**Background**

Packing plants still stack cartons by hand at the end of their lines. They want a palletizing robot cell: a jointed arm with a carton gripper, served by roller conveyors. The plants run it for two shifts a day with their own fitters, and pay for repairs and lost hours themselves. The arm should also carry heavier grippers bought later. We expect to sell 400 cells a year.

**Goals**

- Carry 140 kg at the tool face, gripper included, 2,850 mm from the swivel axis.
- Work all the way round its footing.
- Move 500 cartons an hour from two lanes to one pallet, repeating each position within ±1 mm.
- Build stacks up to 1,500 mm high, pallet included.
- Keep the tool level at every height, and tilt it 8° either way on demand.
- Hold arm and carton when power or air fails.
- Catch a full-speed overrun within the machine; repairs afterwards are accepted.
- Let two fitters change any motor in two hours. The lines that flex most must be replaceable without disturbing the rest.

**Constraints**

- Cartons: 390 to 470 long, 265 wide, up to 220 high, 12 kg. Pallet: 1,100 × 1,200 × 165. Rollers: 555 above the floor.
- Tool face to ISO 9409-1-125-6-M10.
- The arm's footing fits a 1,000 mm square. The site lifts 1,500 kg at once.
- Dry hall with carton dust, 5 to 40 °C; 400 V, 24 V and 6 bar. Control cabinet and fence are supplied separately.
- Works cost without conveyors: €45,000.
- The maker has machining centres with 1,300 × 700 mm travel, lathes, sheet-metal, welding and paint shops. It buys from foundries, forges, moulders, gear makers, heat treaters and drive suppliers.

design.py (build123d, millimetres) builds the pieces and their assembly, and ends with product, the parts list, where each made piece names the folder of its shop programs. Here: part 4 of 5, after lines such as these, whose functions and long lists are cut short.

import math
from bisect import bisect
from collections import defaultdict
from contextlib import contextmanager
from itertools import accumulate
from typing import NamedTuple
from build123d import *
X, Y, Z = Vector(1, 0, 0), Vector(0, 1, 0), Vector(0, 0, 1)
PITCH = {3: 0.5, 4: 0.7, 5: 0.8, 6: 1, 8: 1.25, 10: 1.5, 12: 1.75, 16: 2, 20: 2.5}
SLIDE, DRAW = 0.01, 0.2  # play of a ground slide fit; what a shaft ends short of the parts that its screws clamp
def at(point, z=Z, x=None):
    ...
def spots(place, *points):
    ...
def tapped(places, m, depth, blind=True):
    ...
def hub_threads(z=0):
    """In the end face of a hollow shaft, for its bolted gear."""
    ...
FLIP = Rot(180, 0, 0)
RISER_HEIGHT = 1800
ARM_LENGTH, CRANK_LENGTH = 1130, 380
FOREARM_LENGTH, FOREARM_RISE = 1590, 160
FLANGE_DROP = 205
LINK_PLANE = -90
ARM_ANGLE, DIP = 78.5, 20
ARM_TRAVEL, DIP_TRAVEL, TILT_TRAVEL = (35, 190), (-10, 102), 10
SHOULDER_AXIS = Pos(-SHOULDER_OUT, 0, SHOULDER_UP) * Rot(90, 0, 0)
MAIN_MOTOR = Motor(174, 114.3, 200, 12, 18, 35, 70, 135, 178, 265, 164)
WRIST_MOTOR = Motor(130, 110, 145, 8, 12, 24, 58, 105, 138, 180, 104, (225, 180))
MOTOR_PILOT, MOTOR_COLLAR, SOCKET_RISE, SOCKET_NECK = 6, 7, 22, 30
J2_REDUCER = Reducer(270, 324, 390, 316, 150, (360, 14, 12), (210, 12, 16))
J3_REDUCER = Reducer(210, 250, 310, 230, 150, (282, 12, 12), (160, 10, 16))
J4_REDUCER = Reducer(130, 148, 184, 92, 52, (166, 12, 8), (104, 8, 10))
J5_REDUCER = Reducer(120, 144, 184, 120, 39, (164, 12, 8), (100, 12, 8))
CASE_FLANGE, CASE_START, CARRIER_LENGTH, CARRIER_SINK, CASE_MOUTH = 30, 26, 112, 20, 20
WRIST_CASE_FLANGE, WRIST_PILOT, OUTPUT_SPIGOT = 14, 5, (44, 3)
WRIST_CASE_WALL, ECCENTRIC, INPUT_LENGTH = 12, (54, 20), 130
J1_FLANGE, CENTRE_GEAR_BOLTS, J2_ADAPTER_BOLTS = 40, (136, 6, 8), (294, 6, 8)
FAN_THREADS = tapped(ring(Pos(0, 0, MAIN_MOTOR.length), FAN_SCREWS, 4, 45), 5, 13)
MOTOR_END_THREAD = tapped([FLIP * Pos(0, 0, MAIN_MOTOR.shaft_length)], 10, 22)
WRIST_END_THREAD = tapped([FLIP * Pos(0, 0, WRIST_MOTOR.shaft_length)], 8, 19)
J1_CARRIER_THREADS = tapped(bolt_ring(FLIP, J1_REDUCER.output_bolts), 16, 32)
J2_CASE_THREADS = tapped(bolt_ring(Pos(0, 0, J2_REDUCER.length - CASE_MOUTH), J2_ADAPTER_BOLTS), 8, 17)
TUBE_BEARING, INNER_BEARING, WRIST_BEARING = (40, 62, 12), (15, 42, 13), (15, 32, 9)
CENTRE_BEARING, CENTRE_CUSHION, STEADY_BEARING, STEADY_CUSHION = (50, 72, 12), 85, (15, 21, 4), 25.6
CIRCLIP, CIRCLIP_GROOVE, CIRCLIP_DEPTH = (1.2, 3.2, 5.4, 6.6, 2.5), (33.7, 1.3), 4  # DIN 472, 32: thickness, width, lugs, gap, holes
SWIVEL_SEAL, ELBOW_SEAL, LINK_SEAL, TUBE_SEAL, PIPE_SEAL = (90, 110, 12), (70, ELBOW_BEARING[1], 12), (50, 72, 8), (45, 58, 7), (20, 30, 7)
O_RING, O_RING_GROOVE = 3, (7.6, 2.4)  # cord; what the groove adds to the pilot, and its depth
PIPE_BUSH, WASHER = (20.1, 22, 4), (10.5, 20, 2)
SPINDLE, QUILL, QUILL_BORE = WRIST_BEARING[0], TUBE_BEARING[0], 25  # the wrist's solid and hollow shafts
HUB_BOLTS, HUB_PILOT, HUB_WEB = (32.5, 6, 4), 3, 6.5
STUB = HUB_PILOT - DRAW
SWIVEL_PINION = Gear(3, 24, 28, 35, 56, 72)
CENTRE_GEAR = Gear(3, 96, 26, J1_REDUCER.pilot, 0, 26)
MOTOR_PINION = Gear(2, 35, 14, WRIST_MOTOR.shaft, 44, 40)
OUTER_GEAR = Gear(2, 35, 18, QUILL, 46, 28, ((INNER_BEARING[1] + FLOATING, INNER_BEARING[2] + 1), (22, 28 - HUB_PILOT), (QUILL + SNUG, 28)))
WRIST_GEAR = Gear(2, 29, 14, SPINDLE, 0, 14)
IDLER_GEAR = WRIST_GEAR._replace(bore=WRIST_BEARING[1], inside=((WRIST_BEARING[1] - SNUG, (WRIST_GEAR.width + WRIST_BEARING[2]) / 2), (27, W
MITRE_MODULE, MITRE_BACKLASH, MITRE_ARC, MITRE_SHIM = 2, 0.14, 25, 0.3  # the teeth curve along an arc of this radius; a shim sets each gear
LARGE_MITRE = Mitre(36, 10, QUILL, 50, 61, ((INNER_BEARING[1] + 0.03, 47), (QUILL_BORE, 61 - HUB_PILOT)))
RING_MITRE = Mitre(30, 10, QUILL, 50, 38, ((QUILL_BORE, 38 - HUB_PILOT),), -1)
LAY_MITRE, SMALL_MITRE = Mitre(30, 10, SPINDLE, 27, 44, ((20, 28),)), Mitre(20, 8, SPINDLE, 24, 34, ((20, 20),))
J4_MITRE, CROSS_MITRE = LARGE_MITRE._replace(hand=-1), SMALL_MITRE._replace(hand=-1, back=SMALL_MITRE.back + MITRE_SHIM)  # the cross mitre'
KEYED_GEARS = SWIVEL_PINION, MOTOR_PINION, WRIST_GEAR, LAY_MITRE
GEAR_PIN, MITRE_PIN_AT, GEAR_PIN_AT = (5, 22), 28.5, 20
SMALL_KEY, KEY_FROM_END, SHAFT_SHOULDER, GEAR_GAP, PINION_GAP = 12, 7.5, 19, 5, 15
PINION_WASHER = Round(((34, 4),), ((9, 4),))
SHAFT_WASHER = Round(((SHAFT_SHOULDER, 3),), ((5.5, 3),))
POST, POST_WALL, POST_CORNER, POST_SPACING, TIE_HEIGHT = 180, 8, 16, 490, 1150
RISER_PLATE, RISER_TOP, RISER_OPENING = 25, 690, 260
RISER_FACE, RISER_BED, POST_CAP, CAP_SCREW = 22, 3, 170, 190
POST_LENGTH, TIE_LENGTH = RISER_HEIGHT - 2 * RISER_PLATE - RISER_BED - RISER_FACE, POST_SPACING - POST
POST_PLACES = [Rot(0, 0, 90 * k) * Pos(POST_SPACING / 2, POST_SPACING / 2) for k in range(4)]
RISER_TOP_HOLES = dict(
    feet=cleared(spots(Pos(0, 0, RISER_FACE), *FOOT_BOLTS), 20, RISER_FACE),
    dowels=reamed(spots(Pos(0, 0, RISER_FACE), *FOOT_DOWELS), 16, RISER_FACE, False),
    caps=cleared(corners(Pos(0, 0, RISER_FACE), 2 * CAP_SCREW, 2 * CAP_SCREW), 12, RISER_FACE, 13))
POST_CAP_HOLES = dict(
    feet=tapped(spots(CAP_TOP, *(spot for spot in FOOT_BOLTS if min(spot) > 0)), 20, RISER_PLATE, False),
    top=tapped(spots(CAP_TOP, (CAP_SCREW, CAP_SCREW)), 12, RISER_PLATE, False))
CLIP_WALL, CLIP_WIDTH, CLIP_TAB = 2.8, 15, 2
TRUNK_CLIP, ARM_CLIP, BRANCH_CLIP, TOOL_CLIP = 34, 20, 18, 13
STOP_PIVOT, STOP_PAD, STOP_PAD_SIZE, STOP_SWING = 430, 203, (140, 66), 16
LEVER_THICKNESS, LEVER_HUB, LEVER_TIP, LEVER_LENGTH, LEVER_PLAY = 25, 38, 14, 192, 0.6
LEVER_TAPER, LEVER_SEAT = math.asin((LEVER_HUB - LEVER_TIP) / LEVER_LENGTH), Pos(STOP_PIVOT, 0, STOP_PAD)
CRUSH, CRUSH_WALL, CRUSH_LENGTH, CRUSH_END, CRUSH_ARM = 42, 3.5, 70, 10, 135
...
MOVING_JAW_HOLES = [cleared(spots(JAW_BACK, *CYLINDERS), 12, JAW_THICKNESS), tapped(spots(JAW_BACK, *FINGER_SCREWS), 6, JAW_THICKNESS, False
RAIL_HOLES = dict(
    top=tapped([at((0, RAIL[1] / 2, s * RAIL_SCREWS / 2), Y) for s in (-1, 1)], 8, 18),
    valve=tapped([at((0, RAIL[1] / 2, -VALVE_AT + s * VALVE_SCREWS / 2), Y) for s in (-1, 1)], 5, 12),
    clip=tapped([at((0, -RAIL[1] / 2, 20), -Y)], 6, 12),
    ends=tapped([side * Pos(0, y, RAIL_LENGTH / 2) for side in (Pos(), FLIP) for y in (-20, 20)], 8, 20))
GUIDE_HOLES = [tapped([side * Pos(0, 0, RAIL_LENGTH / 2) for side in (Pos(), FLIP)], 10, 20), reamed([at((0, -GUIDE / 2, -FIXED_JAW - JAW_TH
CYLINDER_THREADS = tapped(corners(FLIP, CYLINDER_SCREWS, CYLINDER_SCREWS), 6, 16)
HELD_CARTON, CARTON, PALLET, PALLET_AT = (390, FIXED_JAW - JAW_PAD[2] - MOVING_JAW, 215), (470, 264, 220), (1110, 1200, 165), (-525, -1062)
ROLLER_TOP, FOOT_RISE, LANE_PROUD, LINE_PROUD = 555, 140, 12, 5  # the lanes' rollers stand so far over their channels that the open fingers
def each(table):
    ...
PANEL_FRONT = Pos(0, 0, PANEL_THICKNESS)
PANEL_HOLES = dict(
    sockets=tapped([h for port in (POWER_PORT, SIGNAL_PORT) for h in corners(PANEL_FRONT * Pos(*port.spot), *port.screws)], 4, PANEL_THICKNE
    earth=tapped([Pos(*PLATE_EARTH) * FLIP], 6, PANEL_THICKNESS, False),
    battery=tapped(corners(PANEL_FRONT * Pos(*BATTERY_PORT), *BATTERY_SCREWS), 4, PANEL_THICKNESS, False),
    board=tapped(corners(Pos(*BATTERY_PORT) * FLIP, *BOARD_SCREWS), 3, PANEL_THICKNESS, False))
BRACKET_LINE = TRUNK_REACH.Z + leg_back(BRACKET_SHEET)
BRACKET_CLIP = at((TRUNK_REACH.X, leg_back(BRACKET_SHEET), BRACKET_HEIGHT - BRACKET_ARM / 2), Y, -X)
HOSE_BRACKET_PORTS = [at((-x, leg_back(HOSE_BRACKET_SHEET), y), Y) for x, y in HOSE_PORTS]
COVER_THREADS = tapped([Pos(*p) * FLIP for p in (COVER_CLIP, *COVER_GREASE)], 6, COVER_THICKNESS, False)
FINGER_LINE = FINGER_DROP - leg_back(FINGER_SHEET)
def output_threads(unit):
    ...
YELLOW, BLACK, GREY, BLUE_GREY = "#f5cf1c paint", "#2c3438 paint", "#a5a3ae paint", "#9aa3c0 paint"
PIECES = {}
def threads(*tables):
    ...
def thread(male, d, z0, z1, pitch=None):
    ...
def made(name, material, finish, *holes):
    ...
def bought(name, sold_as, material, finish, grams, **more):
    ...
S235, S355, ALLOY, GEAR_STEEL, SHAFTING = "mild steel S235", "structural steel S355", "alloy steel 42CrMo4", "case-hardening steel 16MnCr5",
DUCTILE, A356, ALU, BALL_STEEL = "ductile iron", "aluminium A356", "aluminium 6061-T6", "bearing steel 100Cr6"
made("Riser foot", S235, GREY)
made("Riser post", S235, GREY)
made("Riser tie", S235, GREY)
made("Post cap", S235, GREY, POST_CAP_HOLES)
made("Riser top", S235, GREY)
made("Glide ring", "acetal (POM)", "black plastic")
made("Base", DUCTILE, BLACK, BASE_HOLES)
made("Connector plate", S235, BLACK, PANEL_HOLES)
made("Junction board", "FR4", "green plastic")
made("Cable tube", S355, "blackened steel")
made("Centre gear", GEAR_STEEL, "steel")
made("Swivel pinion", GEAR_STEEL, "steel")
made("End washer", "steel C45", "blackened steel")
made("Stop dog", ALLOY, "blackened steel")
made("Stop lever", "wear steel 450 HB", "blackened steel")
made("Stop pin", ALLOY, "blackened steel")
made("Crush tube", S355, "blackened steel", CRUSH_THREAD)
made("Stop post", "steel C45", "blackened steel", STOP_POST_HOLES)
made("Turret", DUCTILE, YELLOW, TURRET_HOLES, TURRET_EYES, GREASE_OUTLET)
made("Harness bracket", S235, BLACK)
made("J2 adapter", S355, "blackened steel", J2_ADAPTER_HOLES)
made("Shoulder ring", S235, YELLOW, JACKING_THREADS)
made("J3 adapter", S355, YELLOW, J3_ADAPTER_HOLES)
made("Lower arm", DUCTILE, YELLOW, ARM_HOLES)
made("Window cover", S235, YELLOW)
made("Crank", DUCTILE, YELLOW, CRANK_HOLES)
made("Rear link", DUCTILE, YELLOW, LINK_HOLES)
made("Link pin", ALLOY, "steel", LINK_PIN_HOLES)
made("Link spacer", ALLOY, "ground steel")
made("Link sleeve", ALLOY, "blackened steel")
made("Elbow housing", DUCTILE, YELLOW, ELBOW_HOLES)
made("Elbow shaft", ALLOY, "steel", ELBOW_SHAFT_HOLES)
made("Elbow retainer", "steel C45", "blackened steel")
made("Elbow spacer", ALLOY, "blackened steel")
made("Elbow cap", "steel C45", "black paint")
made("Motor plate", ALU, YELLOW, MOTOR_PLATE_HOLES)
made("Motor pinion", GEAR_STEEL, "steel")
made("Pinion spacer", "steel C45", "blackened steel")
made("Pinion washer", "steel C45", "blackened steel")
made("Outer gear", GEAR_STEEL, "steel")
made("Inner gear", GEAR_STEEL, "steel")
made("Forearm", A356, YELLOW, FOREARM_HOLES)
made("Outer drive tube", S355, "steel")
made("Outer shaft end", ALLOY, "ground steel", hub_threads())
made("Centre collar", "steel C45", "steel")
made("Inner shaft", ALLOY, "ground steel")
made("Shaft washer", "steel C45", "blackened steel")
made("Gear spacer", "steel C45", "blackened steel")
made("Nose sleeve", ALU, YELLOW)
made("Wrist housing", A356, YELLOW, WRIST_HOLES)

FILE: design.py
made("Wrist cap", ALU, YELLOW, WRIST_CAP_HOLES)
made("Cross shaft", ALLOY, "ground steel", CROSS_HOLES)
made("Tilt housing", A356, YELLOW, TILT_HOLES)
made("Lay shaft", ALLOY, "ground steel", LAY_THREADS)
made("Wrist gear", GEAR_STEEL, "steel")
made("Idler gear", GEAR_STEEL, "steel")
made("Idler pin", ALLOY, "ground steel", IDLER_THREAD)
made("Wrist pipe", "stainless steel 304", "stainless steel")
made("Gear cover", ALU, YELLOW, COVER_THREADS)
made("Tool flange", ALLOY, "blackened steel", TOOL_FLANGE_HOLES)
made("Hose bracket", S235, "black paint")
made("Hose frame", ALLOY, "zinc steel")
PIECES["Hose frame"]["threads"] = [{"male": True, "d": MAST_ROD, "pitch": PITCH[MAST_ROD], "from": MAST[0], "to": Vector(MAST[0]) + Y * MAST_THREAD}]
made("Gripper adapter", ALU, "aluminium")
made("Top plate", ALU, "aluminium")
made("Gripper rail", "aluminium 6063-T6", "anodised aluminium", RAIL_HOLES)
made("End plate", ALU, "black paint")
made("Guide shaft", SHAFTING, "chrome", GUIDE_HOLES)
made("Fixed jaw", ALU, "#9db2d8 paint", JAW_THREADS)
made("Moving jaw", ALU, "#9db2d8 paint", JAW_THREADS, MOVING_JAW_HOLES)
made("Jaw pad", "rubber NBR", "black rubber")
made("Jaw hub", ALU, "aluminium")
made("Jaw rib", ALU, "#9db2d8 paint")
made("Finger row", "stainless steel 304", "stainless steel")

for size, sold_as, grams in (("Main", "AC servo motor 400 V 5.5 kW 30 N m (35 with fan, 100 peak) 4000 rpm, 174 flange, with 24 V spring brake and absolute encoder", (17500, 7500, 5500, 1200)),
                             ("Wrist", "AC servo motor 400 V 1.6 kW 8 N m 4000 rpm, 130 flange, with 24 V spring brake and absolute encoder", (5000, 2400, 2000, 500))):
    bought(f"{size} motor stator", sold_as, "steel", "black paint", grams[0])
    bought(f"{size} motor rotor", sold_as, "steel", "steel", grams[1], threads=threads(MOTOR_END_THREAD if size == "Main" else WRIST_END_THREAD))
    bought(f"{size} motor brake", sold_as, "steel", "black paint", grams[2])
    bought(f"{size} motor encoder", sold_as, "PBT-GF30", "#c8282a plastic", grams[3], threads=threads(FAN_THREADS) * (size == "Main"))
for size, unit in (("Main", MAIN_MOTOR), ("Wrist", WRIST_MOTOR)):
    bought(f"{size} O-ring", f"O-ring {unit.pilot + 1:.0f} x {O_RING}, nitrile", "rubber NBR", "black rubber", 3)
bought("Motor fan", "servo motor cooling fan unit 24 V 12 W", "steel", "#2f3d4c paint", 900)
RATIO = dict(J1=36, J2=203, J3=160, J4=160, J5=50)
for joint, rated, moment, grams, tapped_in in (("J1", 3136, 20000, (34000, 42000, 4000), ([], J1_CARRIER_THREADS, J1_INPUT_THREADS)),
                                               ("J2", 7000, 15000, (26000, 49000, 900), (J2_CASE_THREADS, [], [])),
                                               ("J3", 3724, 7000, (16000, 29000, 900), ([], [], [])),
                                               ("J4", 600, 2000, (3900, 4100, 400), ([], output_threads(J4_REDUCER), hub_threads(J4_INPUT_FACE))),
                                               ("J5", 300, 1100, (2900, 2400, 250), ([], output_threads(J5_REDUCER), hub_threads(J5_INPUT_FACE)))):
    for part, mass, holes in zip(("case", "carrier", "input"), grams, tapped_in):
        bought(f"{joint} reducer {part}", f"precision cycloidal reducer {RATIO[joint]}:1, {rated} N m, sealed, with main bearings for a tilting moment of {moment} N m", "hardened steel",
               "steel" if part != "case" else YELLOW if joint == "J4" else "blackened steel", mass, threads=threads(holes))
for name, sold_as, grams in (("Elbow bearing", "tapered roller bearing 30212, 60 x 110 x 23.75", (290, 590)), ("Link bearing", "tapered roller bearing 32008 X, 40 x 68 x 19", (95, 180)),
                             ("Tube bearing", "ball bearing 6908 C3, 40 x 62 x 12", (76, 36)), ("Inner bearing", "sealed ball bearing 6302 C3, 15 x 42 x 13", (58, 24))):
    bought(f"{name} outer ring", sold_as, BALL_STEEL, "ground steel", grams[0])
    bought(f"{name} inner ring", sold_as, BALL_STEEL, "ground steel", grams[1])
for name, size, cushion, grams in (("Centre bearing", CENTRE_BEARING, CENTRE_CUSHION, (110, 45)), ("Steady bearing", STEADY_BEARING, STEADY_CUSHION, (3, 1.5))):
    sold_as = f"drive shaft bearing: sealed ball bearing, bore {size[0]}, greased for life, in a nitrile cushion {cushion} across"
    bought(f"{name} outer ring", sold_as, "rubber", "black rubber", grams[0])
    bought(f"{name} inner ring", sold_as, BALL_STEEL, "ground steel", grams[1])
bought("Wave washer", "wave spring washer for a 62 bearing bore, 3.5 high when free, 200 N at 2", "spring steel", "blackened steel", 4)  # drawn flat, at its fitted height
bought("Elbow shim", "peelable shim ring for a 110 bore, peeled to give the bearings 0.05 of preload", "steel", "steel", 15)
bought("Circlip", "bore circlip DIN 472 32 x 1.2, groove 33.7 x 1.3", "spring steel", "blackened steel", 2.3)
for name, size, grams in (("Swivel seal", SWIVEL_SEAL, 80), ("Elbow seal", ELBOW_SEAL, 55), ("Link seal", LINK_SEAL, 36), ("Tube seal", TUBE_SEAL, 16), ("Pipe seal", PIPE_SEAL, 6)):
    bought(name, "rotary shaft seal {} x {} x {}, type A, {}".format(*size, "fkm" if size is TUBE_SEAL else "nbr"), "rubber", "black rubber", grams)
CLIPS = {"Trunk clip": TRUNK_CLIP, "Arm clip": ARM_CLIP, "Branch clip": BRANCH_CLIP, "Tool clip": TOOL_CLIP}
for name, d in CLIPS.items():
    bought(name, f"cushioned cable clip for a {d} mm bundle, one M6 screw", "zinc steel", "zinc steel", 0.7 * d)

PIECES.update({name: {"bought": sold_as} for name, sold_as in {
    "Wrist bearing outer ring": "BEARING 6002", "Wrist bearing inner ring": "BEARING 6002", "Base dowel": "ISO2338 16x50", "Dowel": "ISO2338 8x20", "Tool dowel": "ISO2338 10x20",
    "Hub pin": "ISO2338 8x45", "Nose dowel": "ISO2338 8x50", "Gear pin": "ISO8752 5x22",
    "Washer": "ISO7089 M10", "Earth nut": "ISO4032 M6", "Clip nut": "ISO7040 M6",
    "Frame nut": "ISO4035 M12", "Rod nut": "ISO4035 M12x1.25"}.items()})
PIECES["Access plug"] = {"bought": "ISO4026 M12x12", "finish": YELLOW}
bought("Cheek dowel", "pull dowel ISO 8735, {} m6 x {}, with an M6 thread and a vent flat".format(*PULL_DOWEL), "hardened steel", "ground steel", 28, threads=threads(PULL_THREAD))
bought("Diamond pin", "diamond locating pin 16 x 50, hardened and ground, shank s6", "hardened steel", "steel", 60)
bought("Throat liner", "throat liner with a rounded lip, for a 78 conduit bore", "nylon", "black plastic", 50)
bought("Zero plate", "self-adhesive zero-mark plate 45 x 16, black anodised", "aluminium", "black paint", 2)
bought("Small key", f"round-ended parallel key 5 x 5, {SMALL_KEY} long", "steel C45", "steel", 2)
for name, gear, grams in (("Large mitre gear", LARGE_MITRE, 330), ("Pitch mitre gear", J4_MITRE, 330), ("Ring mitre gear", RING_MITRE, 170), ("Lay mitre gear", LAY_MITRE, 220),
                          ("Small mitre gear", SMALL_MITRE, 80), ("Cross mitre gear", CROSS_MITRE, 80)):
    held_by = "keyway" if gear in KEYED_GEARS else "six counterbored holes" if gear.bore == QUILL else "pin hole"
    bought(name, f"Zerol mitre gear of a matched pair, {'right' if gear.hand > 0 else 'left'} hand, module {MITRE_MODULE}, {gear.teeth} teeth, carburized, flanks ground for 25 m/s, "
                 f"finish-bored {gear.bore} H6, with {held_by}", "hardened steel", "ground steel", grams)
for name, shaft, grams in (("Quill shim", QUILL, 1), ("Spindle shim", SPINDLE, 0.3)):
    bought(name, f"shim ring for a {shaft} shaft, chosen from 0.1 to 0.5 for the mitre gears' backlash and contact", "steel", "steel", grams)
for name, sold_as, grams in (("Grease nipple", "short straight grease nipple, M6", 3), ("Long grease nipple", "extended straight grease nipple, M6, 37 long", 10),
                             ("Relief plug", "grease relief plug, M6, opens at 0.3 bar", 3)):
    bought(name, sold_as, "zinc steel", "zinc steel", grams, threads=[thread(True, 6, -5.5, 0)])
for name, size, takes, grams in (("Stop buffer", BUFFER, "125 kN and 1350 J", 730), ("Tail buffer", TAIL_BUFFER, "155 kN and 2250 J", 1100)):
    bought(name, "solid polyurethane stop buffer {} x {}, 92 Shore A, with M{} stud, for {}".format(*size, takes), "TPU", "black rubber", grams, threads=[thread(True, size[2], -BUFFER_STUD, 0)])
bought("Resin bed", "steel-filled epoxy chocking resin", "epoxy resin", "grey plastic", 190)
bought("Post stud", f"threaded stud M{BUFFER[2]}, {2 * POST_STUD} long, class 8.8", "steel", "blackened steel", 48, threads=[thread(True, BUFFER[2], -POST_STUD, POST_STUD)])
bought("Pipe grommet", "nitrile sealing sleeve for a 20 pipe in a 25 hole, 24 long", "rubber NBR", "black rubber", 6)
bought("Port grommet", "split nitrile plug for a 17 bore, for an 8 hose and a 4.4 cable", "rubber NBR", "black rubber", 3)
bought("Standoff", "hexagon standoff M3 x 10, male and female", "brass C360", "brass", 2, threads=[thread(True, 3, -PANEL_THICKNESS, 0), thread(False, 3, BOARD_STANDOFF, 3)])
bought("Lock washer", "serrated lock washer for M6, 11 x 0.7", "zinc steel", "zinc steel", 0.4)
bought("Earth stud", "double-ended earth stud M6 with hexagon collar", "brass C360", "brass", 8, threads=[thread(True, 6, -10, 0), thread(True, 6, EARTH_COLLAR, EARTH_COLLAR + 10)])
bought("Power socket", "heavy-duty modular bulkhead connector, size 24 B, with leading earth: five 4-pole modules 690 V 40 A, one 12-pole module 250 V 10 A", "aluminium A380", "grey paint", 420)
bought("Signal socket", "heavy-duty screened bulkhead connector, size 10 B, 42 poles, 250 V 10 A", "aluminium A380", "grey paint", 200)
bought("Tool socket", "4-pole sensor panel feed-through, with a neck M16x1", "brass C360", "nickel", 30, threads=[thread(True, AIR_THREAD, -11, 0, 1)])
bought("Battery box", "panel battery box with four alkaline cells, 6 V, with leads", "ABS", "black plastic", 480)
bought("Air union", "push-in bulkhead union for 8 mm hose, M16x1", "brass C360", "nickel", 35, threads=[thread(True, AIR_THREAD, -AIR_SHANK, 0, 1)])
bought("Union nut", "panel nut M16x1", "brass C360", "nickel", 8, threads=[thread(False, AIR_THREAD, 0, 5, 1)])
bought("Pipe bush", "dry-running polymer plain bush 20 x 22 x 4", "acetal", "black plastic", 0.4)
ROTARY_JOINT = "rotary joint with slip ring, one air passage and four circuits of 2 A, with a slip-on torque collar and two dogs for a notched 20 pipe"
bought("Rotary joint stator", ROTARY_JOINT, "stainless steel 304", "stainless steel", 120)
bought("Rotary joint rotor", ROTARY_JOINT, "aluminium", "anodised aluminium", 110, threads=threads(SWIVEL_THREADS))
AIR_CYLINDER = f"ISO air cylinder 40 x {CYLINDER_STROKE}, magnetic piston, 754 N at 6 bar, with push-in fittings"
bought("Cylinder body", AIR_CYLINDER, "aluminium", "anodised aluminium", 780, threads=threads(CYLINDER_THREADS))
bought("Cylinder rod", AIR_CYLINDER, "chromed steel C45", "chrome", 370, threads=[thread(True, 12, 0, 24, 1.25)])
bought("Linear bush", "long linear plain bearing with round flange, bore 30, PTFE lined", "aluminium", "anodised aluminium", 350)
bought("Valve block", "5/2 solenoid valve block 24 V 2 W with check valve, pressure switch, regulator and push-in ports", "aluminium", "#b5a695 paint", 420)
bought("Held carton", "filled carton", "card", "#d9a566 paint", 12000, prop=True)
bought("Carton", "filled carton, long", "card", "#d9a566 paint", 12000, prop=True)
bought("Pallet", "plastic pallet 1100 x 1200", "HDPE", "#1748a0 plastic", 22000, prop=True)
LANE, LINE = "driven roller conveyor module for cartons, 486 wide, with stop and own control", "chain-driven roller conveyor module for pallets, 1306 wide, with gear motors and own control"
bought("Carton conveyor frame", LANE, "steel", BLUE_GREY, 70000)
bought("Carton conveyor roller", LANE, "steel", "zinc steel", 1300)
bought("Carton conveyor foot", LANE, "steel", "zinc steel", 600)
bought("Carton conveyor stop", LANE, "steel", "zinc steel", 3000)
bought("Carton conveyor tie", LANE, "steel", BLUE_GREY, 820)
bought("Carton conveyor post", LANE, "steel", "zinc steel", 520)
bought("Pallet conveyor frame", LINE, "steel", BLUE_GREY, 150000)
bought("Pallet conveyor roller", LINE, "steel", "zinc steel", 6000)
bought("Pallet conveyor foot", LINE, "steel", "zinc steel", 600)
bought("Pallet conveyor box", LINE, "steel", "#4a4640 paint", 2500)
bought("Pallet conveyor drive", LINE, "steel", "#e0a21c paint", 22000)

# ---------------------------------------------------------------- places, bodies and order of assembly

BASE = Pos(0, 0, RISER_HEIGHT)
SHOULDER = BASE * SHOULDER_AXIS
ARM = SHOULDER * Rot(0, 0, ARM_ANGLE)
CRANK = SHOULDER * Rot(0, 0, DIP) * Pos(0, 0, LINK_PLANE)
LINK = CRANK * Pos(CRANK_LENGTH, 0, 0) * Rot(0, 0, ARM_ANGLE - DIP)
ELBOW = ARM * Pos(ARM_LENGTH, 0, 0) * Rot(0, 0, DIP - ARM_ANGLE)
WRIST = ELBOW * Pos(-FOREARM_LENGTH, FOREARM_RISE, 0)
TILT = WRIST * Rot(0, 0, -DIP)
TOOL = TILT * Pos(0, -FLANGE_DROP, 0) * Rot(-90, 0, 0)
TAIL_PIN = LINK * Pos(ARM_LENGTH, 0, 0)

PLACES, BODIES, STEPS, JOINS, JOINTS, COUPLES = defaultdict(list), defaultdict(list), [[]], [], {}, []


def way(place, direction=Z):
    return (place * Pos(direction)).position - place.position


def lift(place, z):
    return place * Pos(0, 0, z)


def copy(name, body, place):
    PLACES[name].append(place)
    BODIES[body].append(f"{name}-{len(PLACES[name])}")
    return BODIES[body][-1]


def step(copies, comes_from, travel):
    """comes_from is a direction, or a path of moves from the place outward."""
    STEPS[-1].append({"put": copies, "path": comes_from} if isinstance(comes_from, list) else {"put": copies, "from": comes_from, "travel": travel})
    return copies


def put(name, body, place, travel=100, side=Z, **joins):
    """One copy that comes from this side of its own frame; joins: kind=the copies that it is joined to."""
    new = step([copy(name, body, place)], [way(place, move) for move in side] if isinstance(side, list) else way(place, side), travel)[0]
    JOINS.extend([new, other, kind] for kind, others in joins.items() for other in each(others))
    return new


def put_all(name, body, places, travel=100):
    return step([copy(name, body, place) for place in places], way(places[0]), travel)


def screws(body, frame, holes, length, grip, aside=0):
    """Cap screws into tapped holes, their heads grip above the mouths; aside: each is first brought in so far toward the middle of the pattern."""
    name, places = f"Screw M{holes.d}x{length}", [lift(frame * place, grip) for place in holes.places]
    PIECES[name] = {"bought": f"ISO4762 M{holes.d}x{length}", "finish": "blackened steel"}
    if not aside:
        return put_all(name, body, places, length + 5)
    middle = sum((place.position for place in places), Vector()) / len(places)
    return [step([copy(name, body, place)], [way(place) * (length + 3), (place.position - middle).normalized() * aside], 0)[0] for place in places]


def some(holes, first, last):
    return holes._replace(places=holes.places[first:last])


def dowels(name, body, frame, holes, sunk, holder):
    JOINS.extend([pin, holder, "press"] for pin in put_all(name, body, [lift(frame * place, -sunk) for place in holes.places], 60))


@contextmanager
def group(name, comes_from, travel=0):
    STEPS.append([])
    yield
    steps = STEPS.pop()
    STEPS[-1].append({"group": name, "steps": steps})
    step([f"@{name}"], comes_from, travel)


def hinge(name, on, moves, place, **more):
    JOINTS[name] = {"name": name, "type": "hinge", "on": on, "moves": moves, "at": place.position, "axis": way(place), **more}


def motor(size, body, rotor, place):
    """Stator, rotor, brake and encoder."""
    return step([copy(f"{size} motor {part}", rotor if part == "rotor" else body, place) for part in ("stator", "rotor", "brake", "encoder")], way(place), 120)


def reducer(joint, bodies, place, input_place, follower):
    """Case, carrier and input; the input follows the joint. At the shoulder it comes later, bolted to its motor."""
    parts, shoulder = [copy(f"{joint} reducer {part}", body, p) for part, body, p in zip(("case", "carrier", "input"), bodies, (place, place, input_place))], joint in ("J2", "J3")
    step(parts[:2] if shoulder else parts, way(place), 200)
    COUPLES.append({"follows": follower, "drive": joint, "ratio": RATIO[joint] * (1 if shoulder else -1), "between": [parts[2], parts[bodies.index(JOINTS[joint]["moves"])]], "unit": True})
    return parts


def bearing(name, place, outer, inner, side=Z, travel=60, joins=("press", "press")):
    """Both rings; outer and inner are each a body and the copy that the ring is joined to, if any."""
    rings = step([copy(f"{name} outer ring", outer[0], place), copy(f"{name} inner ring", inner[0], place)], way(place, side), travel)
    JOINS.extend([ring_, seat, kind] for ring_, (_, seat), kind in zip(rings, (outer, inner), joins) if seat)
    return rings


def mesh(driver, teeth, follower, follower_teeth):
    """The follower's place, turned until its teeth lie in the driver's gaps, and the sense in which it turns."""
    a, b, between = way(driver), way(follower), follower.position - driver.position
    across = between - a * between.dot(a)
    to_a, to_b = (b, a) if abs(a.dot(b)) < 0.5 else (across, -across)
    angle = lambda place, v: math.degrees(math.atan2(v.dot(way(place, Y)), v.dot(way(place, X))))
    sense = math.copysign(1, a.cross(to_a).dot(b.cross(to_b)))
    return follower * Rot(0, 0, angle(follower, to_b) - (sense * angle(driver, to_a) * teeth + 180) / follower_teeth), sense


def geared(follows, drive, between, teeth=(1, 1)):
    follower, driver = (PLACES[name][int(number) - 1] for name, _, number in (c.rpartition("-") for c in between))
    signs = round(way(follower).dot(JOINTS[follows]["axis"]) * way(driver).dot(JOINTS[drive]["axis"]))
    COUPLES.append({"follows": follows, "drive": drive, "ratio": signs * mesh(driver, 1, follower, 1)[1] * teeth[1] / teeth[0], "between": between})


def end_screw(body, frame, holes, gap=DRAW, side=Z):
    """The washer and the screw that hold a wrist shaft's gear and bearing."""
    put("Shaft washer", body, lift(frame * holes.places[0], gap), 40, side)
    screws(body, frame, holes, 12, gap + SHAFT_WASHER.outside[0][1])


def cross_pin(body, shaft, z, holder, side=Z):
    put("Gear pin", body, shaft * at((0, -GEAR_PIN[1] / 2, z), Y), 26, side, press=holder)


def bolted_gear(name, body, place, face):
    """A gear on a hollow shaft's end face."""
    gear = step([copy(name, body, place)], way(face, -Z), 80)[0]
    screws(body, face, hub_threads(), 16, HUB_WEB + DRAW)
    return gear


def bolted_mitre(name, body, place, face):
    put("Quill shim", body, lift(face, STUB) * FLIP, 40)
    return bolted_gear(name, body, place, face)


def cheek_gear(body, shaft):
    """What a wrist shaft carries behind its bearing in the cheek."""
    put("Gear spacer", body, lift(shaft, GEAR_BACK + WRIST_GEAR.length), 50, -Z)
    put("Small key", body, lift(shaft, LAY_KEYS[0]), side=[X * 4, Z * -50])
    gear = put("Wrist gear", body, lift(shaft, GEAR_BACK), 60, -Z)
    end_screw(body, shaft, some(LAY_THREADS, 0, 1))
    return gear


def earthed(place):
    """A stud on a serrated washer, and the nut for its cable's lug."""
    for name, z in (("Lock washer", 0), ("Earth stud", LOCK_WASHER), ("Earth nut", LOCK_WASHER + EARTH_COLLAR + 1)):
        put(name, "frame", lift(place, z), 60)


def bolted_clip(name, body, place, sheet):
    put(name, body, place, 30)
    screws(body, place, tapped([Pos()], 6, sheet), 16, CLIP_TAB)
    put("Clip nut", body, lift(place, -sheet) * FLIP, 20)


def greased(body, frame, holes, nipple="Grease nipple"):
    """A chamber's grease inlet, and the valve that lets spent grease and air out."""
    for name, place in zip((nipple, "Relief plug"), holes.places):
        put(name, body, frame * place, 20)


# Riser: MAG welded, its caps drilled from a template with a magnetic drill, then painted. The top settles on the wet resin, and is screwed down once that is hard.
foot = put("Riser foot", "frame", Pos())
posts = put_all("Riser post", "frame", [lift(place, RISER_PLATE) for place in POST_PLACES])
JOINS.extend([post, foot, "weld"] for post in posts)
for k in range(4):
    put("Riser tie", "frame", Rot(0, 0, 90 * k) * at((POST_SPACING / 2, TIE_LENGTH / 2, TIE_HEIGHT), -Y), 300, X, weld=[posts[k], posts[k - 1]])
CAPS = [lift(place, RISER_PLATE + POST_LENGTH) for place in POST_PLACES]
for place, post in zip(CAPS, posts):
    put("Post cap", "frame", place, weld=post)
for k, place in enumerate(CAPS, 1):
    put("Resin bed", "frame", lift(place, RISER_PLATE), glue=f"Post cap-{k}")
CAP_THREADS = {name: holes._replace(places=[cap * place for cap in CAPS for place in holes.places]) for name, holes in POST_CAP_HOLES.items()}
RISER_DECK = lift(BASE, -RISER_FACE)
riser_top = put("Riser top", "frame", RISER_DECK)
screws("frame", Pos(), CAP_THREADS["top"], 35, RISER_BED + RISER_FACE - RISER_TOP_HOLES["caps"].sink[1])
for k, name in enumerate(("Base dowel", "Diamond pin")):
    dowels(name, "frame", RISER_DECK, some(RISER_TOP_HOLES["dowels"], k, k + 1), RISER_FACE - 1, riser_top)
put("Glide ring", "frame", BASE, rests=riser_top)

# J1
J1 = lift(BASE, J1_FACE)
J1_MOTOR = BASE * SWIVEL_MOTOR_SEAT
TUBE_FOOT = lift(BASE, DECK_BOSS - CABLE_TUBE.outside[0][1])
hinge("J1", "frame", "turret", lift(J1, 70), range=[-180, 180])
hinge("J1 input", "turret", "J1 input", lift(J1, 110))
hinge("J1 rotor", "turret", "J1 rotor", J1_MOTOR)
with group("swivel", Z, 200):
    reducer("J1", ("turret", "frame", "J1 input"), J1, J1, "J1 input")
    centre_gear = put("Centre gear", "J1 input", lift(BASE, CENTRE_GEAR_FACE))
    screws("J1 input", J1, J1_INPUT_THREADS, 30, 17)
    turret = put("Turret", "turret", BASE, 200)
    put("Stop dog", "turret", BASE * TURRET_SEATS["dog"].place, press=turret)
    screws("turret", BASE, TURRET_HOLES["j1"], 60, J1_FLANGE)
    base = put("Base", "frame", BASE, 150, -Z)
    screws("frame", J1, J1_CARRIER_THREADS, 70, J1_FACE - DECK_BOSS)
    cable_tube = put("Cable tube", "frame", TUBE_FOOT, 420, -Z)
    screws("frame", BASE, BASE_HOLES["tube"], 20, 8)
    put("Trunk clip", "frame", BASE * CLIP_LUG * Rot(0, 0, -90), 30)
    screws("frame", BASE, BASE_HOLES["clip"], 12, CLIP_TAB)
    put("Swivel seal", "turret", lift(BASE, TUB_PAD) * FLIP, 60, -Z, press=turret)
    for mouth in (TUBE_FOOT * FLIP, lift(TUBE_FOOT, CABLE_TUBE.outside[1][1])):
        put("Throat liner", "frame", mouth, 60, glue=cable_tube)
screws("frame", Pos(), CAP_THREADS["feet"], 80, RISER_BED + RISER_FACE + FOOT_HEIGHT - BASE_HOLES["feet"].sink[1], aside=200)
PIECES["Screw M20x80"]["finish"] = "zinc steel"
hinge("swing stop", "frame", "stop lever", lift(BASE * LEVER_SEAT, LEVER_THICKNESS / 2), range=[-STOP_SWING, STOP_SWING])
put("Stop lever", "stop lever", BASE * LEVER_SEAT, 260, X)
put("Stop pin", "frame", BASE * LEVER_SEAT, 80, press=base)
for lug in STOP_LUGS:
    put("Crush tube", "frame", BASE * lug, 60, Y)
    screws("frame", BASE * lug, CRUSH_THREAD, 120, STOP_LUG[1] + CRUSH_LENGTH - CRUSH_END)
pinion_place = mesh(lift(BASE, CENTRE_GEAR_FACE), CENTRE_GEAR.teeth, lift(J1_MOTOR, -MOTOR_COLLAR - SWIVEL_PINION.length), SWIVEL_PINION.teeth)[0]
put("Main O-ring", "turret", J1_MOTOR, 20)
with group("J1 drive", Z, 250):
    motor("Main", "turret", "J1 rotor", J1_MOTOR)
    PLACES["Main motor rotor"][-1] = lift(pinion_place, MOTOR_COLLAR + SWIVEL_PINION.length)
    pinion = put("Swivel pinion", "J1 rotor", pinion_place, 100, -Z)
    put("End washer", "J1 rotor", pinion_place * FLIP)
    screws("J1 rotor", J1_MOTOR, MOTOR_END_THREAD, 30, 14)
screws("turret", BASE, TURRET_HOLES["motor"], 35, MAIN_MOTOR.flange)
geared("J1 rotor", "J1 input", [pinion, centre_gear], (SWIVEL_PINION.teeth, CENTRE_GEAR.teeth))
BRACKET = BASE * Pos(0, BRACKET_LINE, TUB_PAD) * Rot(0, 0, 180)
put("Harness bracket", "turret", BRACKET)
screws("turret", BASE, TURRET_HOLES["bracket"], 16, BRACKET_SHEET)
bolted_clip("Trunk clip", "turret", BRACKET * BRACKET_CLIP, BRACKET_SHEET)
greased("turret", BASE, TURRET_HOLES["grease"])
screws("turret", BASE, GREASE_OUTLET, 16, 0)
put("Zero plate", "turret", lift(BASE, TURRET_FACE + 2) * Rot(0, 0, ZERO_PLATE_ANGLE), 30, X, glue=turret)
POST_FEET = [BASE * place for place in TURRET_HOLES["posts"].places]
put_all("Post stud", "turret", POST_FEET, 40)
put_all("Stop post", "turret", POST_FEET, 40)
put_all("Stop buffer", "turret", [BASE * place for place in TURRET_HOLES["buffers"].places], 40)
put_all("Tail buffer", "turret", [lift(place, POST_HEIGHT) for place in POST_FEET], 40)
for side, turn in (("near_clip", 0), ("far_clip", 90)):
    put("Branch clip", "turret", BASE * TURRET_HOLES[side].places[0] * Rot(0, 0, turn), 30)
    screws("turret", BASE, TURRET_HOLES[side], 12, CLIP_TAB)

# J2 and J3: arm and crank hang between the cheeks, and the reducers come in from outside
J2, J3 = lift(ARM, J2_FACE), lift(CRANK, J3_FACE - LINK_PLANE) * FLIP
J2_CASE, J3_CASE = lift(SHOULDER, J2_FACE), lift(SHOULDER, J3_FACE) * FLIP
J2_MOTOR, J3_MOTOR = lift(J2_CASE, J2_REDUCER.length) * Rot(0, 0, -90), lift(J3_CASE, J3_REDUCER.length + J3_PLATE)
hinge("J2", "turret", "lower arm", lift(J2_CASE, 65), range=[a - ARM_ANGLE for a in ARM_TRAVEL])
hinge("J3", "turret", "crank", lift(J3_CASE, 65) * FLIP, range=[a - DIP for a in DIP_TRAVEL],
      after={"J2": 56})  # buffers keep arm and crank 33 to 145 degrees apart (the controller 34 to 143), so J3 has its whole range only with the arm here
hinge("J2 rotor", "turret", "J2 rotor", J2_MOTOR)
hinge("J3 rotor", "turret", "J3 rotor", J3_MOTOR * FLIP)
crank = step([copy("Crank", "crank", CRANK)], Z, 450)[0]  # a hoist holds crank and arm until they are bolted
with group("lower arm", way(ARM, X), 450):
    lower_arm = put("Lower arm", "lower arm", ARM)
    put("Tail buffer", "lower arm", ARM * CRANK_STOP, 40)
    put("Tail buffer", "lower arm", ARM * TAIL_STOP, 40)
for joint, body, case, carrier, motor_place, holes in (("J2", "lower arm", J2_CASE, J2, J2_MOTOR, (ARM, ARM_HOLES["hub"])), ("J3", "crank", J3_CASE, J3, J3_MOTOR, (CRANK, CRANK_HOLES))):
    reducer(joint, ("turret", body, f"{joint} rotor"), case, motor_place, f"{joint} rotor")
    PLACES[f"{joint} reducer carrier"] = [carrier]
    screws(body, *holes, 120, CARRIER_LENGTH - CARRIER_SINK)
J2_PLATE, J3_COVER = lift(J2_CASE, J2_REDUCER.length - CASE_MOUTH), lift(J3_CASE, J3_REDUCER.length)
put("J2 adapter", "turret", J2_PLATE)
screws("turret", J2_CASE, J2_CASE_THREADS, 25, 11)
put("Shoulder ring", "turret", lift(J2_CASE, J2_REDUCER.length))
screws("turret", BASE, TURRET_HOLES["j2"], 65, CASE_FLANGE + 13)
put("J3 adapter", "turret", J3_COVER)
screws("turret", BASE, TURRET_HOLES["j3"], 70, CASE_FLANGE + J3_PLATE)
for joint, place, frame, holes in (("J2", J2_MOTOR, J2_PLATE, J2_ADAPTER_HOLES), ("J3", J3_MOTOR, J3_COVER, J3_ADAPTER_HOLES)):
    greased("turret", frame, holes["grease"])
    put("Main O-ring", "turret", place, 40)
    with group(f"{joint} drive", way(place), 200):
        motor("Main", "turret", f"{joint} rotor", place)
        step([f"{joint} reducer input-1"], -way(place), 100)
        put("Washer", f"{joint} rotor", lift(place, -INPUT_LENGTH) * FLIP, 20)
        screws(f"{joint} rotor", place, MOTOR_END_THREAD, 80, INPUT_LENGTH - MAIN_MOTOR.shaft_length + WASHER[2])
    screws("turret", frame, holes["motor"], 35, MAIN_MOTOR.flange)
put("Motor fan", "turret", lift(J2_MOTOR, MAIN_MOTOR.length))
screws("turret", J2_MOTOR, FAN_THREADS, 25, 14)

# Elbow
hinge("elbow", "lower arm", "forearm", ELBOW)
with group("forearm", way(ELBOW, Y), 300):
    elbow_housing = put("Elbow housing", "forearm", ELBOW)
    dowels("Dowel", "forearm", ELBOW, ELBOW_HOLES["dowels"], 10, elbow_housing)
    forearm = put("Forearm", "forearm", WRIST, 150, -X)
    for place in ELBOW_HOLES["root"].places:
        put("Washer", "forearm", lift(ELBOW * place, ROOT_THICKNESS), side=[Z * 5, X * 40])
    screws("forearm", ELBOW, ELBOW_HOLES["root"], 40, ROOT_THICKNESS + WASHER[2], aside=40)
put("Elbow shaft", "forearm", ELBOW, 400)  # it slides in by hand, and the retainers' screws draw the bearings on
for ear, holes, side, ends in zip(EARS, (ARM_HOLES["near"], ARM_HOLES["far"]), (ELBOW, ELBOW * FLIP), ELBOW_SHAFT_HOLES):
    middle = lift(ARM * ear, -EAR_FACE)
    put("Elbow spacer", "forearm", middle)
    put("Elbow seal", "lower arm", lift(middle, ELBOW_SEAL_BACK), press=lower_arm)
    bearing("Elbow bearing", lift(middle, CUP_BACK) * FLIP, ("lower arm", lower_arm), ("forearm", None), -Z)
    put("Elbow retainer", "forearm", lift(side, CONE_FRONT))
    screws("forearm", ELBOW, ends, 20, RETAINER_THICKNESS + CONE_FRONT - abs(ends.places[0].position.Z))
    put("Elbow shim", "lower arm", lift(middle, CUP_BACK))
    put("Elbow cap", "lower arm", ARM * ear)
    screws("lower arm", ARM, holes, 20, CAP_THICKNESS - 8)

# Rear link
hinge("link", "crank", "rear link", LINK)
PIVOTS = (LINK, "crank", crank), (TAIL_PIN, "forearm", elbow_housing)

with group("rear link", way(CRANK, X), 250):
    link = put("Rear link", "rear link", LINK)
    for pivot, body, _ in PIVOTS:
        put("Link spacer", body, pivot, 60)
        for side in (pivot, pivot * FLIP):
            bearing("Link bearing", lift(side, LINK_SHOULDER), ("rear link", link), (body, None))
            put("Link seal", "rear link", lift(side, EYE_HALF - 1) * FLIP, 40, -Z, press=link)
    for holes in LINK_GREASE:
        greased("rear link", LINK, holes)
for n, (pivot, body, clevis) in enumerate(PIVOTS):  # the first sleeve backs cones and spacer, and a draw screw through it pulls the pin onto its floor
    put("Link sleeve", body, pivot, 60, press=clevis)
    put("Link pin", body, pivot, 120, -Z, press=[f"Link bearing inner ring-{2 * n + k}" for k in (1, 2)])
    put("Link sleeve", body, pivot * FLIP, 60, press=clevis)
    for k in (0, 1):
        screws(body, pivot, some(LINK_PIN_HOLES, k, k + 1), 25, LINK_SLEEVE.inside[1][1] - abs(LINK_PIN_HOLES.places[k].position.Z))

# The wrist's gears, each turned into mesh with the one before it
J4, J5 = lift(WRIST, WRIST_FAR) * FLIP, TILT * at((0, TILT_FACE, 0), -Y)
SHAFT_LINE = WRIST * at((0, 0, 0), X)
PLATE = ELBOW * GEARBOX
J4_MOTOR, J5_MOTOR = (PLATE * seat * Rot(0, 0, -90) for seat in WRIST_MOTOR_SEATS)
PITCH_MITRE = mesh(SHAFT_LINE, LARGE_MITRE.teeth, WRIST * FLIP, LARGE_MITRE.teeth)[0]
CROSS = mesh(SHAFT_LINE, SMALL_MITRE.teeth, WRIST, SMALL_MITRE.teeth)[0]
IDLER_AXIS = TILT * Pos(0, -LAY_DROP / 2)
IDLER = mesh(CROSS, WRIST_GEAR.teeth, IDLER_AXIS, IDLER_GEAR.teeth)[0]
LAY = mesh(IDLER, IDLER_GEAR.teeth, TILT * Pos(0, -LAY_DROP), WRIST_GEAR.teeth)[0]
FLANGE_MITRE = mesh(LAY * FLIP, LAY_MITRE.teeth, TILT * at((0, -LAY_DROP, 0), -Y), RING_MITRE.teeth)[0]
OUTER_ENDS, INNER_ROOT = (lift(SHAFT_LINE, OUTER_FROM), lift(SHAFT_LINE, OUTER_TO) * FLIP), lift(SHAFT_LINE, INNER_TO) * FLIP
OUTER_ROOT = lift(OUTER_ENDS[1], STUB - OUTER_GEAR.length)
MIDDLE = lift(SHAFT_LINE, MID_SPAN - CENTRE_BEARING[2] / 2)

# Forearm and its shafts
hinge("outer shaft", "forearm", "outer shaft", lift(SHAFT_LINE, NOSE + 6))
hinge("inner shaft", "forearm", "inner shaft", lift(SHAFT_LINE, SMALL_MITRE.back + 6))
dowels("Nose dowel", "forearm", WRIST, FOREARM_HOLES["tip_dowels"], 10, forearm)
with group("outer shaft", -way(SHAFT_LINE), 1600):
    tube = put("Outer drive tube", "outer shaft", lift(OUTER_ENDS[0], TUBE_FLOOR))
    collar = put("Centre collar", "outer shaft", MIDDLE, 850, -Z, glue=tube)
    outer_ends = [put("Outer shaft end", "outer shaft", place, 40, -Z, press=tube) for place in OUTER_ENDS]
    bearing("Centre bearing", MIDDLE, ("forearm", forearm), ("outer shaft", collar), -Z, 900)
nose = put("Nose sleeve", "forearm", SHAFT_LINE, 250, -Z)
for place, end, housing in zip(OUTER_ENDS, outer_ends, (nose, elbow_housing)):
    put("Tube seal", "forearm", lift(place, STUB + SEAL_DEPTH) * FLIP, press=housing)
    if housing == elbow_housing:  # the spring takes up the forearm's growth with heat, and holds the nose bearing on its shoulder
        put("Wave washer", "forearm", lift(place, STUB + TUBE_BEARING[2]), 80, -Z)
    bearing("Tube bearing", lift(place, STUB), ("forearm", nose if housing == nose else None), ("outer shaft", end), -Z, 80)
outer_mitre = bolted_mitre("Large mitre gear", "outer shaft", SHAFT_LINE, OUTER_ENDS[0])
outer_gear = bolted_gear("Outer gear", "outer shaft", OUTER_ROOT, OUTER_ENDS[1])
with group("inner shaft", -way(SHAFT_LINE), 1750):
    inner_shaft = put("Inner shaft", "inner shaft", SHAFT_LINE)
    for third, side in ((1, -Z), (2, Z)):
        bearing("Steady bearing", lift(SHAFT_LINE, INNER_FROM + third * (INNER_TO - INNER_FROM) // 3), ("outer shaft", tube), ("inner shaft", inner_shaft), side, 600, ("press", "glue"))
    bearing("Inner bearing", lift(SHAFT_LINE, SMALL_MITRE.back), ("outer shaft", outer_mitre), ("inner shaft", inner_shaft), -Z, joins=("glue", "glue"))
    put("Spindle shim", "inner shaft", lift(SHAFT_LINE, SMALL_MITRE.back) * FLIP, 40)
    inner_mitre = put("Small mitre gear", "inner shaft", SHAFT_LINE, 60, -Z, glue=inner_shaft)
    cross_pin("inner shaft", SHAFT_LINE, MITRE_PIN_AT, inner_shaft)
bearing("Inner bearing", OUTER_ROOT, ("outer shaft", None), ("inner shaft", inner_shaft), -Z, joins=(None, "glue"))
inner_gear = put("Inner gear", "inner shaft", INNER_ROOT, 80, -Z, glue=inner_shaft)
cross_pin("inner shaft", INNER_ROOT, GEAR_PIN_AT, inner_shaft, [Z * 52, Y * 60])
dowels("Dowel", "forearm", ELBOW, ELBOW_HOLES["plate_dowels"], 10, elbow_housing)
put("Motor plate", "forearm", PLATE)
screws("forearm", ELBOW, ELBOW_HOLES["plate"], 25, MOTOR_PLATE - 7)
greased("forearm", PLATE, MOTOR_PLATE_HOLES["grease"], "Long grease nipple")
for holes in SEAL_BOLT_HOLES:
    screws("forearm", ELBOW, holes, 16, 0)
PINION_STACK = MOTOR_COLLAR + PINION_GAP + MOTOR_PINION.length
for joint, place, shaft, gear, gear_place, facing in (("J4", J4_MOTOR, "outer shaft", outer_gear, OUTER_ROOT, Pos()),
                                                      ("J5", J5_MOTOR, "inner shaft", inner_gear, INNER_ROOT, Pos(0, 0, MOTOR_PINION.length) * FLIP)):
    hinge(f"{joint} rotor", "forearm", f"{joint} rotor", place)
    pinion_place = mesh(gear_place, MOTOR_PINION.teeth, lift(place, -PINION_STACK) * facing, MOTOR_PINION.teeth)[0]
    stack = pinion_place * facing.inverse()
    put("Wrist O-ring", "forearm", place, 20)
    with group(f"{joint} drive", way(place), 120):
        motor("Wrist", "forearm", f"{joint} rotor", place)
        PLACES["Wrist motor rotor"][-1] = lift(stack, PINION_STACK)
        put("Pinion spacer", f"{joint} rotor", lift(stack, MOTOR_PINION.length), 80, -Z)
        pinion = step([copy("Motor pinion", f"{joint} rotor", pinion_place)], -way(place), 80)[0]
        put("Pinion washer", f"{joint} rotor", stack * FLIP, 30)
        screws(f"{joint} rotor", place, WRIST_END_THREAD, 25, PINION_STACK + PINION_WASHER.outside[0][1] - WRIST_MOTOR.shaft_length)
    geared(f"{joint} rotor", shaft, [pinion, gear])
screws("forearm", PLATE, MOTOR_PLATE_HOLES["motors"], 30, WRIST_MOTOR.flange)

# J4
# The flange tilts 10 degrees each way from plumb; J4's range is what that comes to against the forearm over all of J3
hinge("J4", "forearm", "wrist", lift(J4, 25) * FLIP, range=[DIP - DIP_TRAVEL[1] - TILT_TRAVEL, DIP - DIP_TRAVEL[0] + TILT_TRAVEL])
hinge("J4 input", "forearm", "J4 input", lift(J4, 8) * FLIP)
hinge("cross shaft", "wrist", "cross shaft", lift(CROSS, BEARING_FLOOR - 4))
hinge("idler", "wrist", "idler", lift(IDLER, IDLER_SEAT - 4))
hinge("lay shaft", "wrist", "lay shaft", lift(LAY, BEARING_FLOOR - 4))
put("Wrist housing", "forearm", WRIST, 260, -X)
screws("forearm", WRIST, FOREARM_HOLES["tip"], 60, FOREARM_TIP - NECK_END + NECK_FLANGE, aside=60)
J4_OUTPUT = lift(TILT, WRIST_FAR) * FLIP
with group("J4 reducer", way(J4), 100):
    reducer("J4", ("forearm", "wrist", "J4 input"), J4, lift(PITCH_MITRE, -WRIST_FAR), "J4 input")
    PLACES["J4 reducer carrier"] = [J4_OUTPUT]
    pitch_mitre = bolted_mitre("Pitch mitre gear", "J4 input", PITCH_MITRE, lift(PITCH_MITRE, LARGE_MITRE.back - STUB))
screws("forearm", WRIST, WRIST_HOLES["reducer"], 30, WRIST_CASE_FLANGE)
tilt_housing = put("Tilt housing", "wrist", TILT, side=[Z * -3.5, Y * -220])
put_all("Washer", "wrist", [lift(J4_OUTPUT * place, CHEEK_GRIP) for place in output_threads(J4_REDUCER).places], 50)
screws("wrist", J4_OUTPUT, output_threads(J4_REDUCER), 30, CHEEK_GRIP + WASHER[2])
dowels("Cheek dowel", "wrist", J4_OUTPUT, J4_DOWELS, 10, tilt_housing)
bearing("Wrist bearing", lift(CROSS, CHEEK_FLOOR + CIRCLIP_DEPTH), ("wrist", None), ("cross shaft", None), -Z)
put("Circlip", "wrist", lift(TILT * TILT_SEATS["cross"].place, -CIRCLIP_DEPTH), 40, snap=tilt_housing)
with group("cross shaft", way(CROSS), 260):
    cross_shaft = put("Cross shaft", "cross shaft", CROSS)
    put("Spindle shim", "cross shaft", lift(CROSS, BEARING_FLOOR), 50, -Z)
    cross_mitre = put("Cross mitre gear", "cross shaft", CROSS, 60, press=cross_shaft)
    cross_pin("cross shaft", CROSS, MITRE_PIN_AT, cross_shaft)
    bearing("Wrist bearing", lift(CROSS, CROSS_MITRE.back - MITRE_SHIM), ("forearm", None), ("cross shaft", cross_shaft))
cross_gear = cheek_gear("cross shaft", CROSS)
put("Wrist cap", "forearm", WRIST)
screws("forearm", WRIST, WRIST_HOLES["cap"], 16, 4)
greased("forearm", WRIST, WRIST_CAP_HOLES["grease"])
with group("lay shaft", -way(LAY), 160):
    put("Lay shaft", "lay shaft", LAY)
    bearing("Wrist bearing", lift(LAY, -LAY_MITRE.back - WRIST_BEARING[2]), ("wrist", None), ("lay shaft", None))
    bearing("Wrist bearing", lift(LAY, CHEEK_FLOOR + CIRCLIP_DEPTH), ("wrist", None), ("lay shaft", None), -Z)
    put("Spindle shim", "lay shaft", lift(LAY, -LAY_MITRE.back), 40)
    put("Small key", "lay shaft", lift(LAY, LAY_KEYS[1]), 20, X)
put("Circlip", "wrist", lift(TILT * TILT_SEATS["lay"].place, -CIRCLIP_DEPTH), 40, snap=tilt_housing)
lay_gear = cheek_gear("lay shaft", LAY)
FROM_BELOW = [Z * 30, way(LAY.inverse(), -Z) * 120]
lay_mitre = step([copy("Lay mitre gear", "lay shaft", LAY * FLIP)], [way(LAY, move) for move in FROM_BELOW], 0)[0]
end_screw("lay shaft", LAY, some(LAY_THREADS, 1, 2), side=FROM_BELOW)
put("Access plug", "wrist", lift(TILT * ACCESS[0], -1), 30)
put("Idler pin", "wrist", IDLER_AXIS, 60, -Z, press=tilt_housing)
with group("idler", -way(IDLER), 60):
    idler = put("Idler gear", "idler", lift(IDLER, GEAR_BACK))
    bearing("Wrist bearing", lift(IDLER, IDLER_SEAT - WRIST_BEARING[2]), ("idler", idler), ("wrist", None), -Z)
end_screw("wrist", IDLER_AXIS, IDLER_THREAD)
COVER = lift(TILT, CHEEK_OUTER - COVER_THICKNESS)
put("Gear cover", "wrist", COVER, 50, -Z)
screws("wrist", TILT, TILT_HOLES["cover"], 16, COVER_THICKNESS)
greased("wrist", COVER, some(COVER_THREADS, 1, 3))
greased("wrist", TILT, TILT_HOLES["grease"])

# What holds the cables
HOSE_PLATE = WRIST * at((0, SADDLE_TOP, HOSE_BRACKET_PLANE), Y, -X)
with group("hose frame", way(WRIST, Y), 80):
    put("Hose frame", "forearm", WRIST)
    put("Frame nut", "forearm", WRIST * at(MAST_FOOT, Y), 40, -Z)
put("Hose bracket", "forearm", HOSE_PLATE)
screws("forearm", WRIST, FOREARM_HOLES["saddle"], 12, HOSE_BRACKET_SHEET)
for name, body, frame, holes, turn, length in (("Arm clip", "lower arm", ARM, ARM_HOLES["clip"], 90, 10), ("Arm clip", "forearm", ELBOW, ELBOW_HOLES["clip"], 180, 10),
                                               ("Tool clip", "forearm", WRIST, FOREARM_HOLES["clips"], -90, 12), ("Branch clip", "wrist", COVER, some(COVER_THREADS, 0, 1), -90, 10)):
    put_all(name, body, [frame * place * Rot(0, 0, turn) for place in holes.places], 30)
    screws(body, frame, holes, length, CLIP_TAB)
LOOP_PORTS = [HOSE_PLATE * place for place in HOSE_BRACKET_PORTS]
for name, place in zip(("Air union", "Tool socket"), LOOP_PORTS):
    put(name, "forearm", place, 40)
    put("Union nut", "forearm", lift(place, -HOSE_BRACKET_SHEET) * FLIP, 30)

# J5
hinge("J5", "wrist", "flange", lift(J5, 25) * FLIP, range=[-360, 360])
hinge("J5 input", "wrist", "J5 input", lift(J5, 8) * FLIP)
pipe = put("Wrist pipe", "wrist", TILT * PIPE_PLACE, side=[X * -38, Y * -120])
put("Pipe grommet", "wrist", lift(TILT * PIPE_MOUTH, -PIPE_GROMMET[2]), 40, press=[tilt_housing, pipe])
put("Port grommet", "wrist", lift(TILT * PIPE_MOUTH, -GROMMET[2]), 40, press=pipe)  # it is closed round the lines and pushed in after them
with group("J5 reducer", -Z, 120):
    flange_carrier = reducer("J5", ("wrist", "flange", "J5 input"), J5, lift(FLANGE_MITRE, -TILT_FACE - LAY_DROP), "J5 input")[1]
    flange_mitre = bolted_mitre("Ring mitre gear", "J5 input", FLANGE_MITRE, lift(FLANGE_MITRE, RING_MITRE.back - STUB))
    put("Pipe seal", "flange", lift(J5, J5_REDUCER.length + OUTPUT_SPIGOT[1]) * FLIP, 30, -Z, press=flange_carrier)
screws("wrist", TILT, TILT_HOLES["reducer"], 30, WRIST_CASE_FLANGE)
with group("tool flange", -Z, 60):
    tool_flange = put("Tool flange", "flange", TOOL)
    put("Pipe bush", "flange", lift(TOOL, TOOL_FLANGE.inside[0][1]), 30, -Z, press=tool_flange)
screws("flange", J5, output_threads(J5_REDUCER), 20, FLANGE_THICKNESS - 8.5)
STATOR = TOOL * Rot(0, 0, PIPE_TURN)
step([copy("Rotary joint stator", "wrist", STATOR), copy("Rotary joint rotor", "flange", TOOL)], -Z, 60)  # the top plate carries the joint, and the pipe only keeps its stator from turning
geared("outer shaft", "J4 input", [outer_mitre, pitch_mitre])
geared("lay shaft", "J5 input", [lay_mitre, flange_mitre])
geared("idler", "lay shaft", [idler, lay_gear])
geared("cross shaft", "idler", [cross_gear, idler])
geared("inner shaft", "cross shaft", [inner_mitre, cross_mitre])  # a differential: the inner shaft turns by the cross shaft's angle and by J4's

# Gripper
JOINTS["jaw"] = {"name": "jaw", "type": "slide", "on": "flange", "moves": "jaw", "at": (TOOL * Pos(GUIDE_SPACING / 2, MOVING_JAW - 70, GUIDE_HEIGHT)).position, "axis": -Y, "range": [0, JAW_STROKE]}
FIXED, MOVING = TOOL * at((0, FIXED_JAW, GUIDE_HEIGHT), Y, -X), TOOL * at((0, MOVING_JAW, GUIDE_HEIGHT), -Y)
RAILS = [TOOL * at((s * RAIL_SPACING / 2, 0, RAIL_TOP - RAIL[1] / 2), -Y) for s in (-1, 1)]
SHAFTS = [TOOL * at((x, 0, GUIDE_HEIGHT), -Y) for x, _ in GUIDES]
VALVE_PLACE = TOOL * Pos(RAIL_SPACING / 2, VALVE_AT, RAIL_TOP)
dowels("Tool dowel", "flange", TOOL, TOOL_FLANGE_HOLES["dowel"], 10, tool_flange)
put("Gripper adapter", "flange", TOOL, 60, -Z)
put("Top plate", "flange", lift(TOOL, RAIL_TOP), 60, -Z)
screws("flange", TOOL, TOOL_FLANGE_HOLES["tool"], 75, -RAIL_TOP)
screws("flange", TOOL, SWIVEL_THREADS, 20, TOP_PLATE[2])
with group("gripper", -Z, 150):
    fixed_jaw = put("Fixed jaw", "flange", FIXED)
    put("Jaw pad", "flange", FIXED * Pos(0, JAW_PAD_MIDDLE) * FLIP, 40, glue=fixed_jaw)
    for x, _ in CYLINDERS:
        step([copy("Cylinder body", "flange", TOOL * at((x, FIXED_JAW, GUIDE_HEIGHT), -Y)), copy("Cylinder rod", "jaw", MOVING * Pos(x, 0))], -Y, 60)
    for place in PLACES["Cylinder body"]:
        screws("flange", place, CYLINDER_THREADS, 20, JAW_THICKNESS - 6.5)
    hubs = put_all("Jaw hub", "flange", spots(FIXED * JAW_BACK, *GUIDES[::-1]))
    screws("flange", FIXED, some(JAW_THREADS, 0, 8), 20, 10)
    put_all("Guide shaft", "flange", SHAFTS, 300)
    for hub, place in zip(hubs, PLACES["Jaw hub"]):
        dowels("Hub pin", "flange", place, JAW_HUB_HOLES["pin"], 45.5, hub)
    put("Moving jaw", "jaw", MOVING, 350)
    put_all("Rod nut", "jaw", spots(MOVING * JAW_BACK, *CYLINDERS), 40)
    put_all("Linear bush", "jaw", spots(MOVING * JAW_BACK, *GUIDES), 350)
    screws("jaw", MOVING, some(JAW_THREADS, 0, 8), 20, 10)
    for body, frame in (("flange", FIXED), ("jaw", MOVING)):
        put_all("Jaw rib", body, spots(frame * JAW_BACK, *RIBS), 40)
        screws(body, frame, some(JAW_THREADS, 8, 12), 16, RIB[2] - 6)
    put("Finger row", "jaw", MOVING * Pos(0, -FINGER_LINE, JAW_THICKNESS + FINGER_SHEET) * FLIP, 100, -Z)
    screws("jaw", MOVING, MOVING_JAW_HOLES[1], 16, FINGER_SHEET)
    for k, side in enumerate((-1, 1)):
        put("End plate", "flange", TOOL * at((0, side * RAIL_LENGTH / 2, RAIL_TOP - RAIL[1] / 2), Y * side, X * -side), 40)
        for place in SHAFTS:
            screws("flange", place, some(GUIDE_HOLES[0], k, k + 1), 25, END_PLATE)
    for place in RAILS:
        put("Gripper rail", "flange", place, 120, Y)
        for k in (0, 2):
            screws("flange", place, some(RAIL_HOLES["ends"], k, k + 2), 25, END_PLATE)
for place in RAILS:
    screws("flange", place, RAIL_HOLES["top"], 30, TOP_PLATE[2])
put("Branch clip", "flange", RAILS[1] * RAIL_HOLES["clip"].places[0] * Rot(0, 0, 90), 30)
screws("flange", RAILS[1], RAIL_HOLES["clip"], 10, CLIP_TAB)
put("Valve block", "flange", VALVE_PLACE, 40)
screws("flange", RAILS[1], RAIL_HOLES["valve"], 16, 6)

# Covers, once the harness is in
CONNECTORS = BASE * PANEL
OUTSIDE = CONNECTORS * PANEL_FRONT
EARTHS = BASE * BASE_HOLES["earth"].places[0], CONNECTORS * PANEL_HOLES["earth"].places[0] * Rot(0, 0, 180)
earthed(EARTHS[0])
with group("connector plate", X, 150):
    put("Connector plate", "frame", CONNECTORS)
    put("Power socket", "frame", OUTSIDE * Pos(*POWER_PORT.spot))
    put("Signal socket", "frame", OUTSIDE * Pos(*SIGNAL_PORT.spot))
    screws("frame", CONNECTORS, PANEL_HOLES["sockets"], 8, 4)
    put("Battery box", "frame", OUTSIDE * Pos(*BATTERY_PORT))
    screws("frame", CONNECTORS, PANEL_HOLES["battery"], 8, 4)
    put("Air union", "frame", OUTSIDE * Pos(*AIR_PORT))
    put("Union nut", "frame", CONNECTORS * Pos(*AIR_PORT) * FLIP)
    earthed(EARTHS[1])
    put_all("Standoff", "frame", [CONNECTORS * p for p in PANEL_HOLES["board"].places])
    put("Junction board", "frame", lift(CONNECTORS * Pos(*BATTERY_PORT) * FLIP, BOARD_STANDOFF))
    screws("frame", CONNECTORS, PANEL_HOLES["board"], 6, BOARD_STANDOFF + BOARD[2])
screws("frame", BASE, BASE_HOLES["panel"], 12, PANEL_THICKNESS)
put("Window cover", "lower arm", ARM * Pos(*HAND_WINDOW, WINDOW_FACE) * FLIP, 40)

screws("lower arm", ARM, ARM_HOLES["cover"], 10, PANEL_THICKNESS)

# Conveyors and load
LINE_PLACE = Pos(0, PALLET_AT[1], 0) * Rot(0, 0, -90)


def conveyor(name, place, width, roller, rollers, legs):
    return [copy(f"{name} frame", "frame", place), *[copy(f"{name} roller", "frame", place * at((0, y, ROLLER_TOP - roller / 2), X)) for y in rollers],
            *[copy(f"{name} foot", "frame", place * Pos(side * (width / 2 - 22), y)) for y in legs for side in (-1, 1)]]
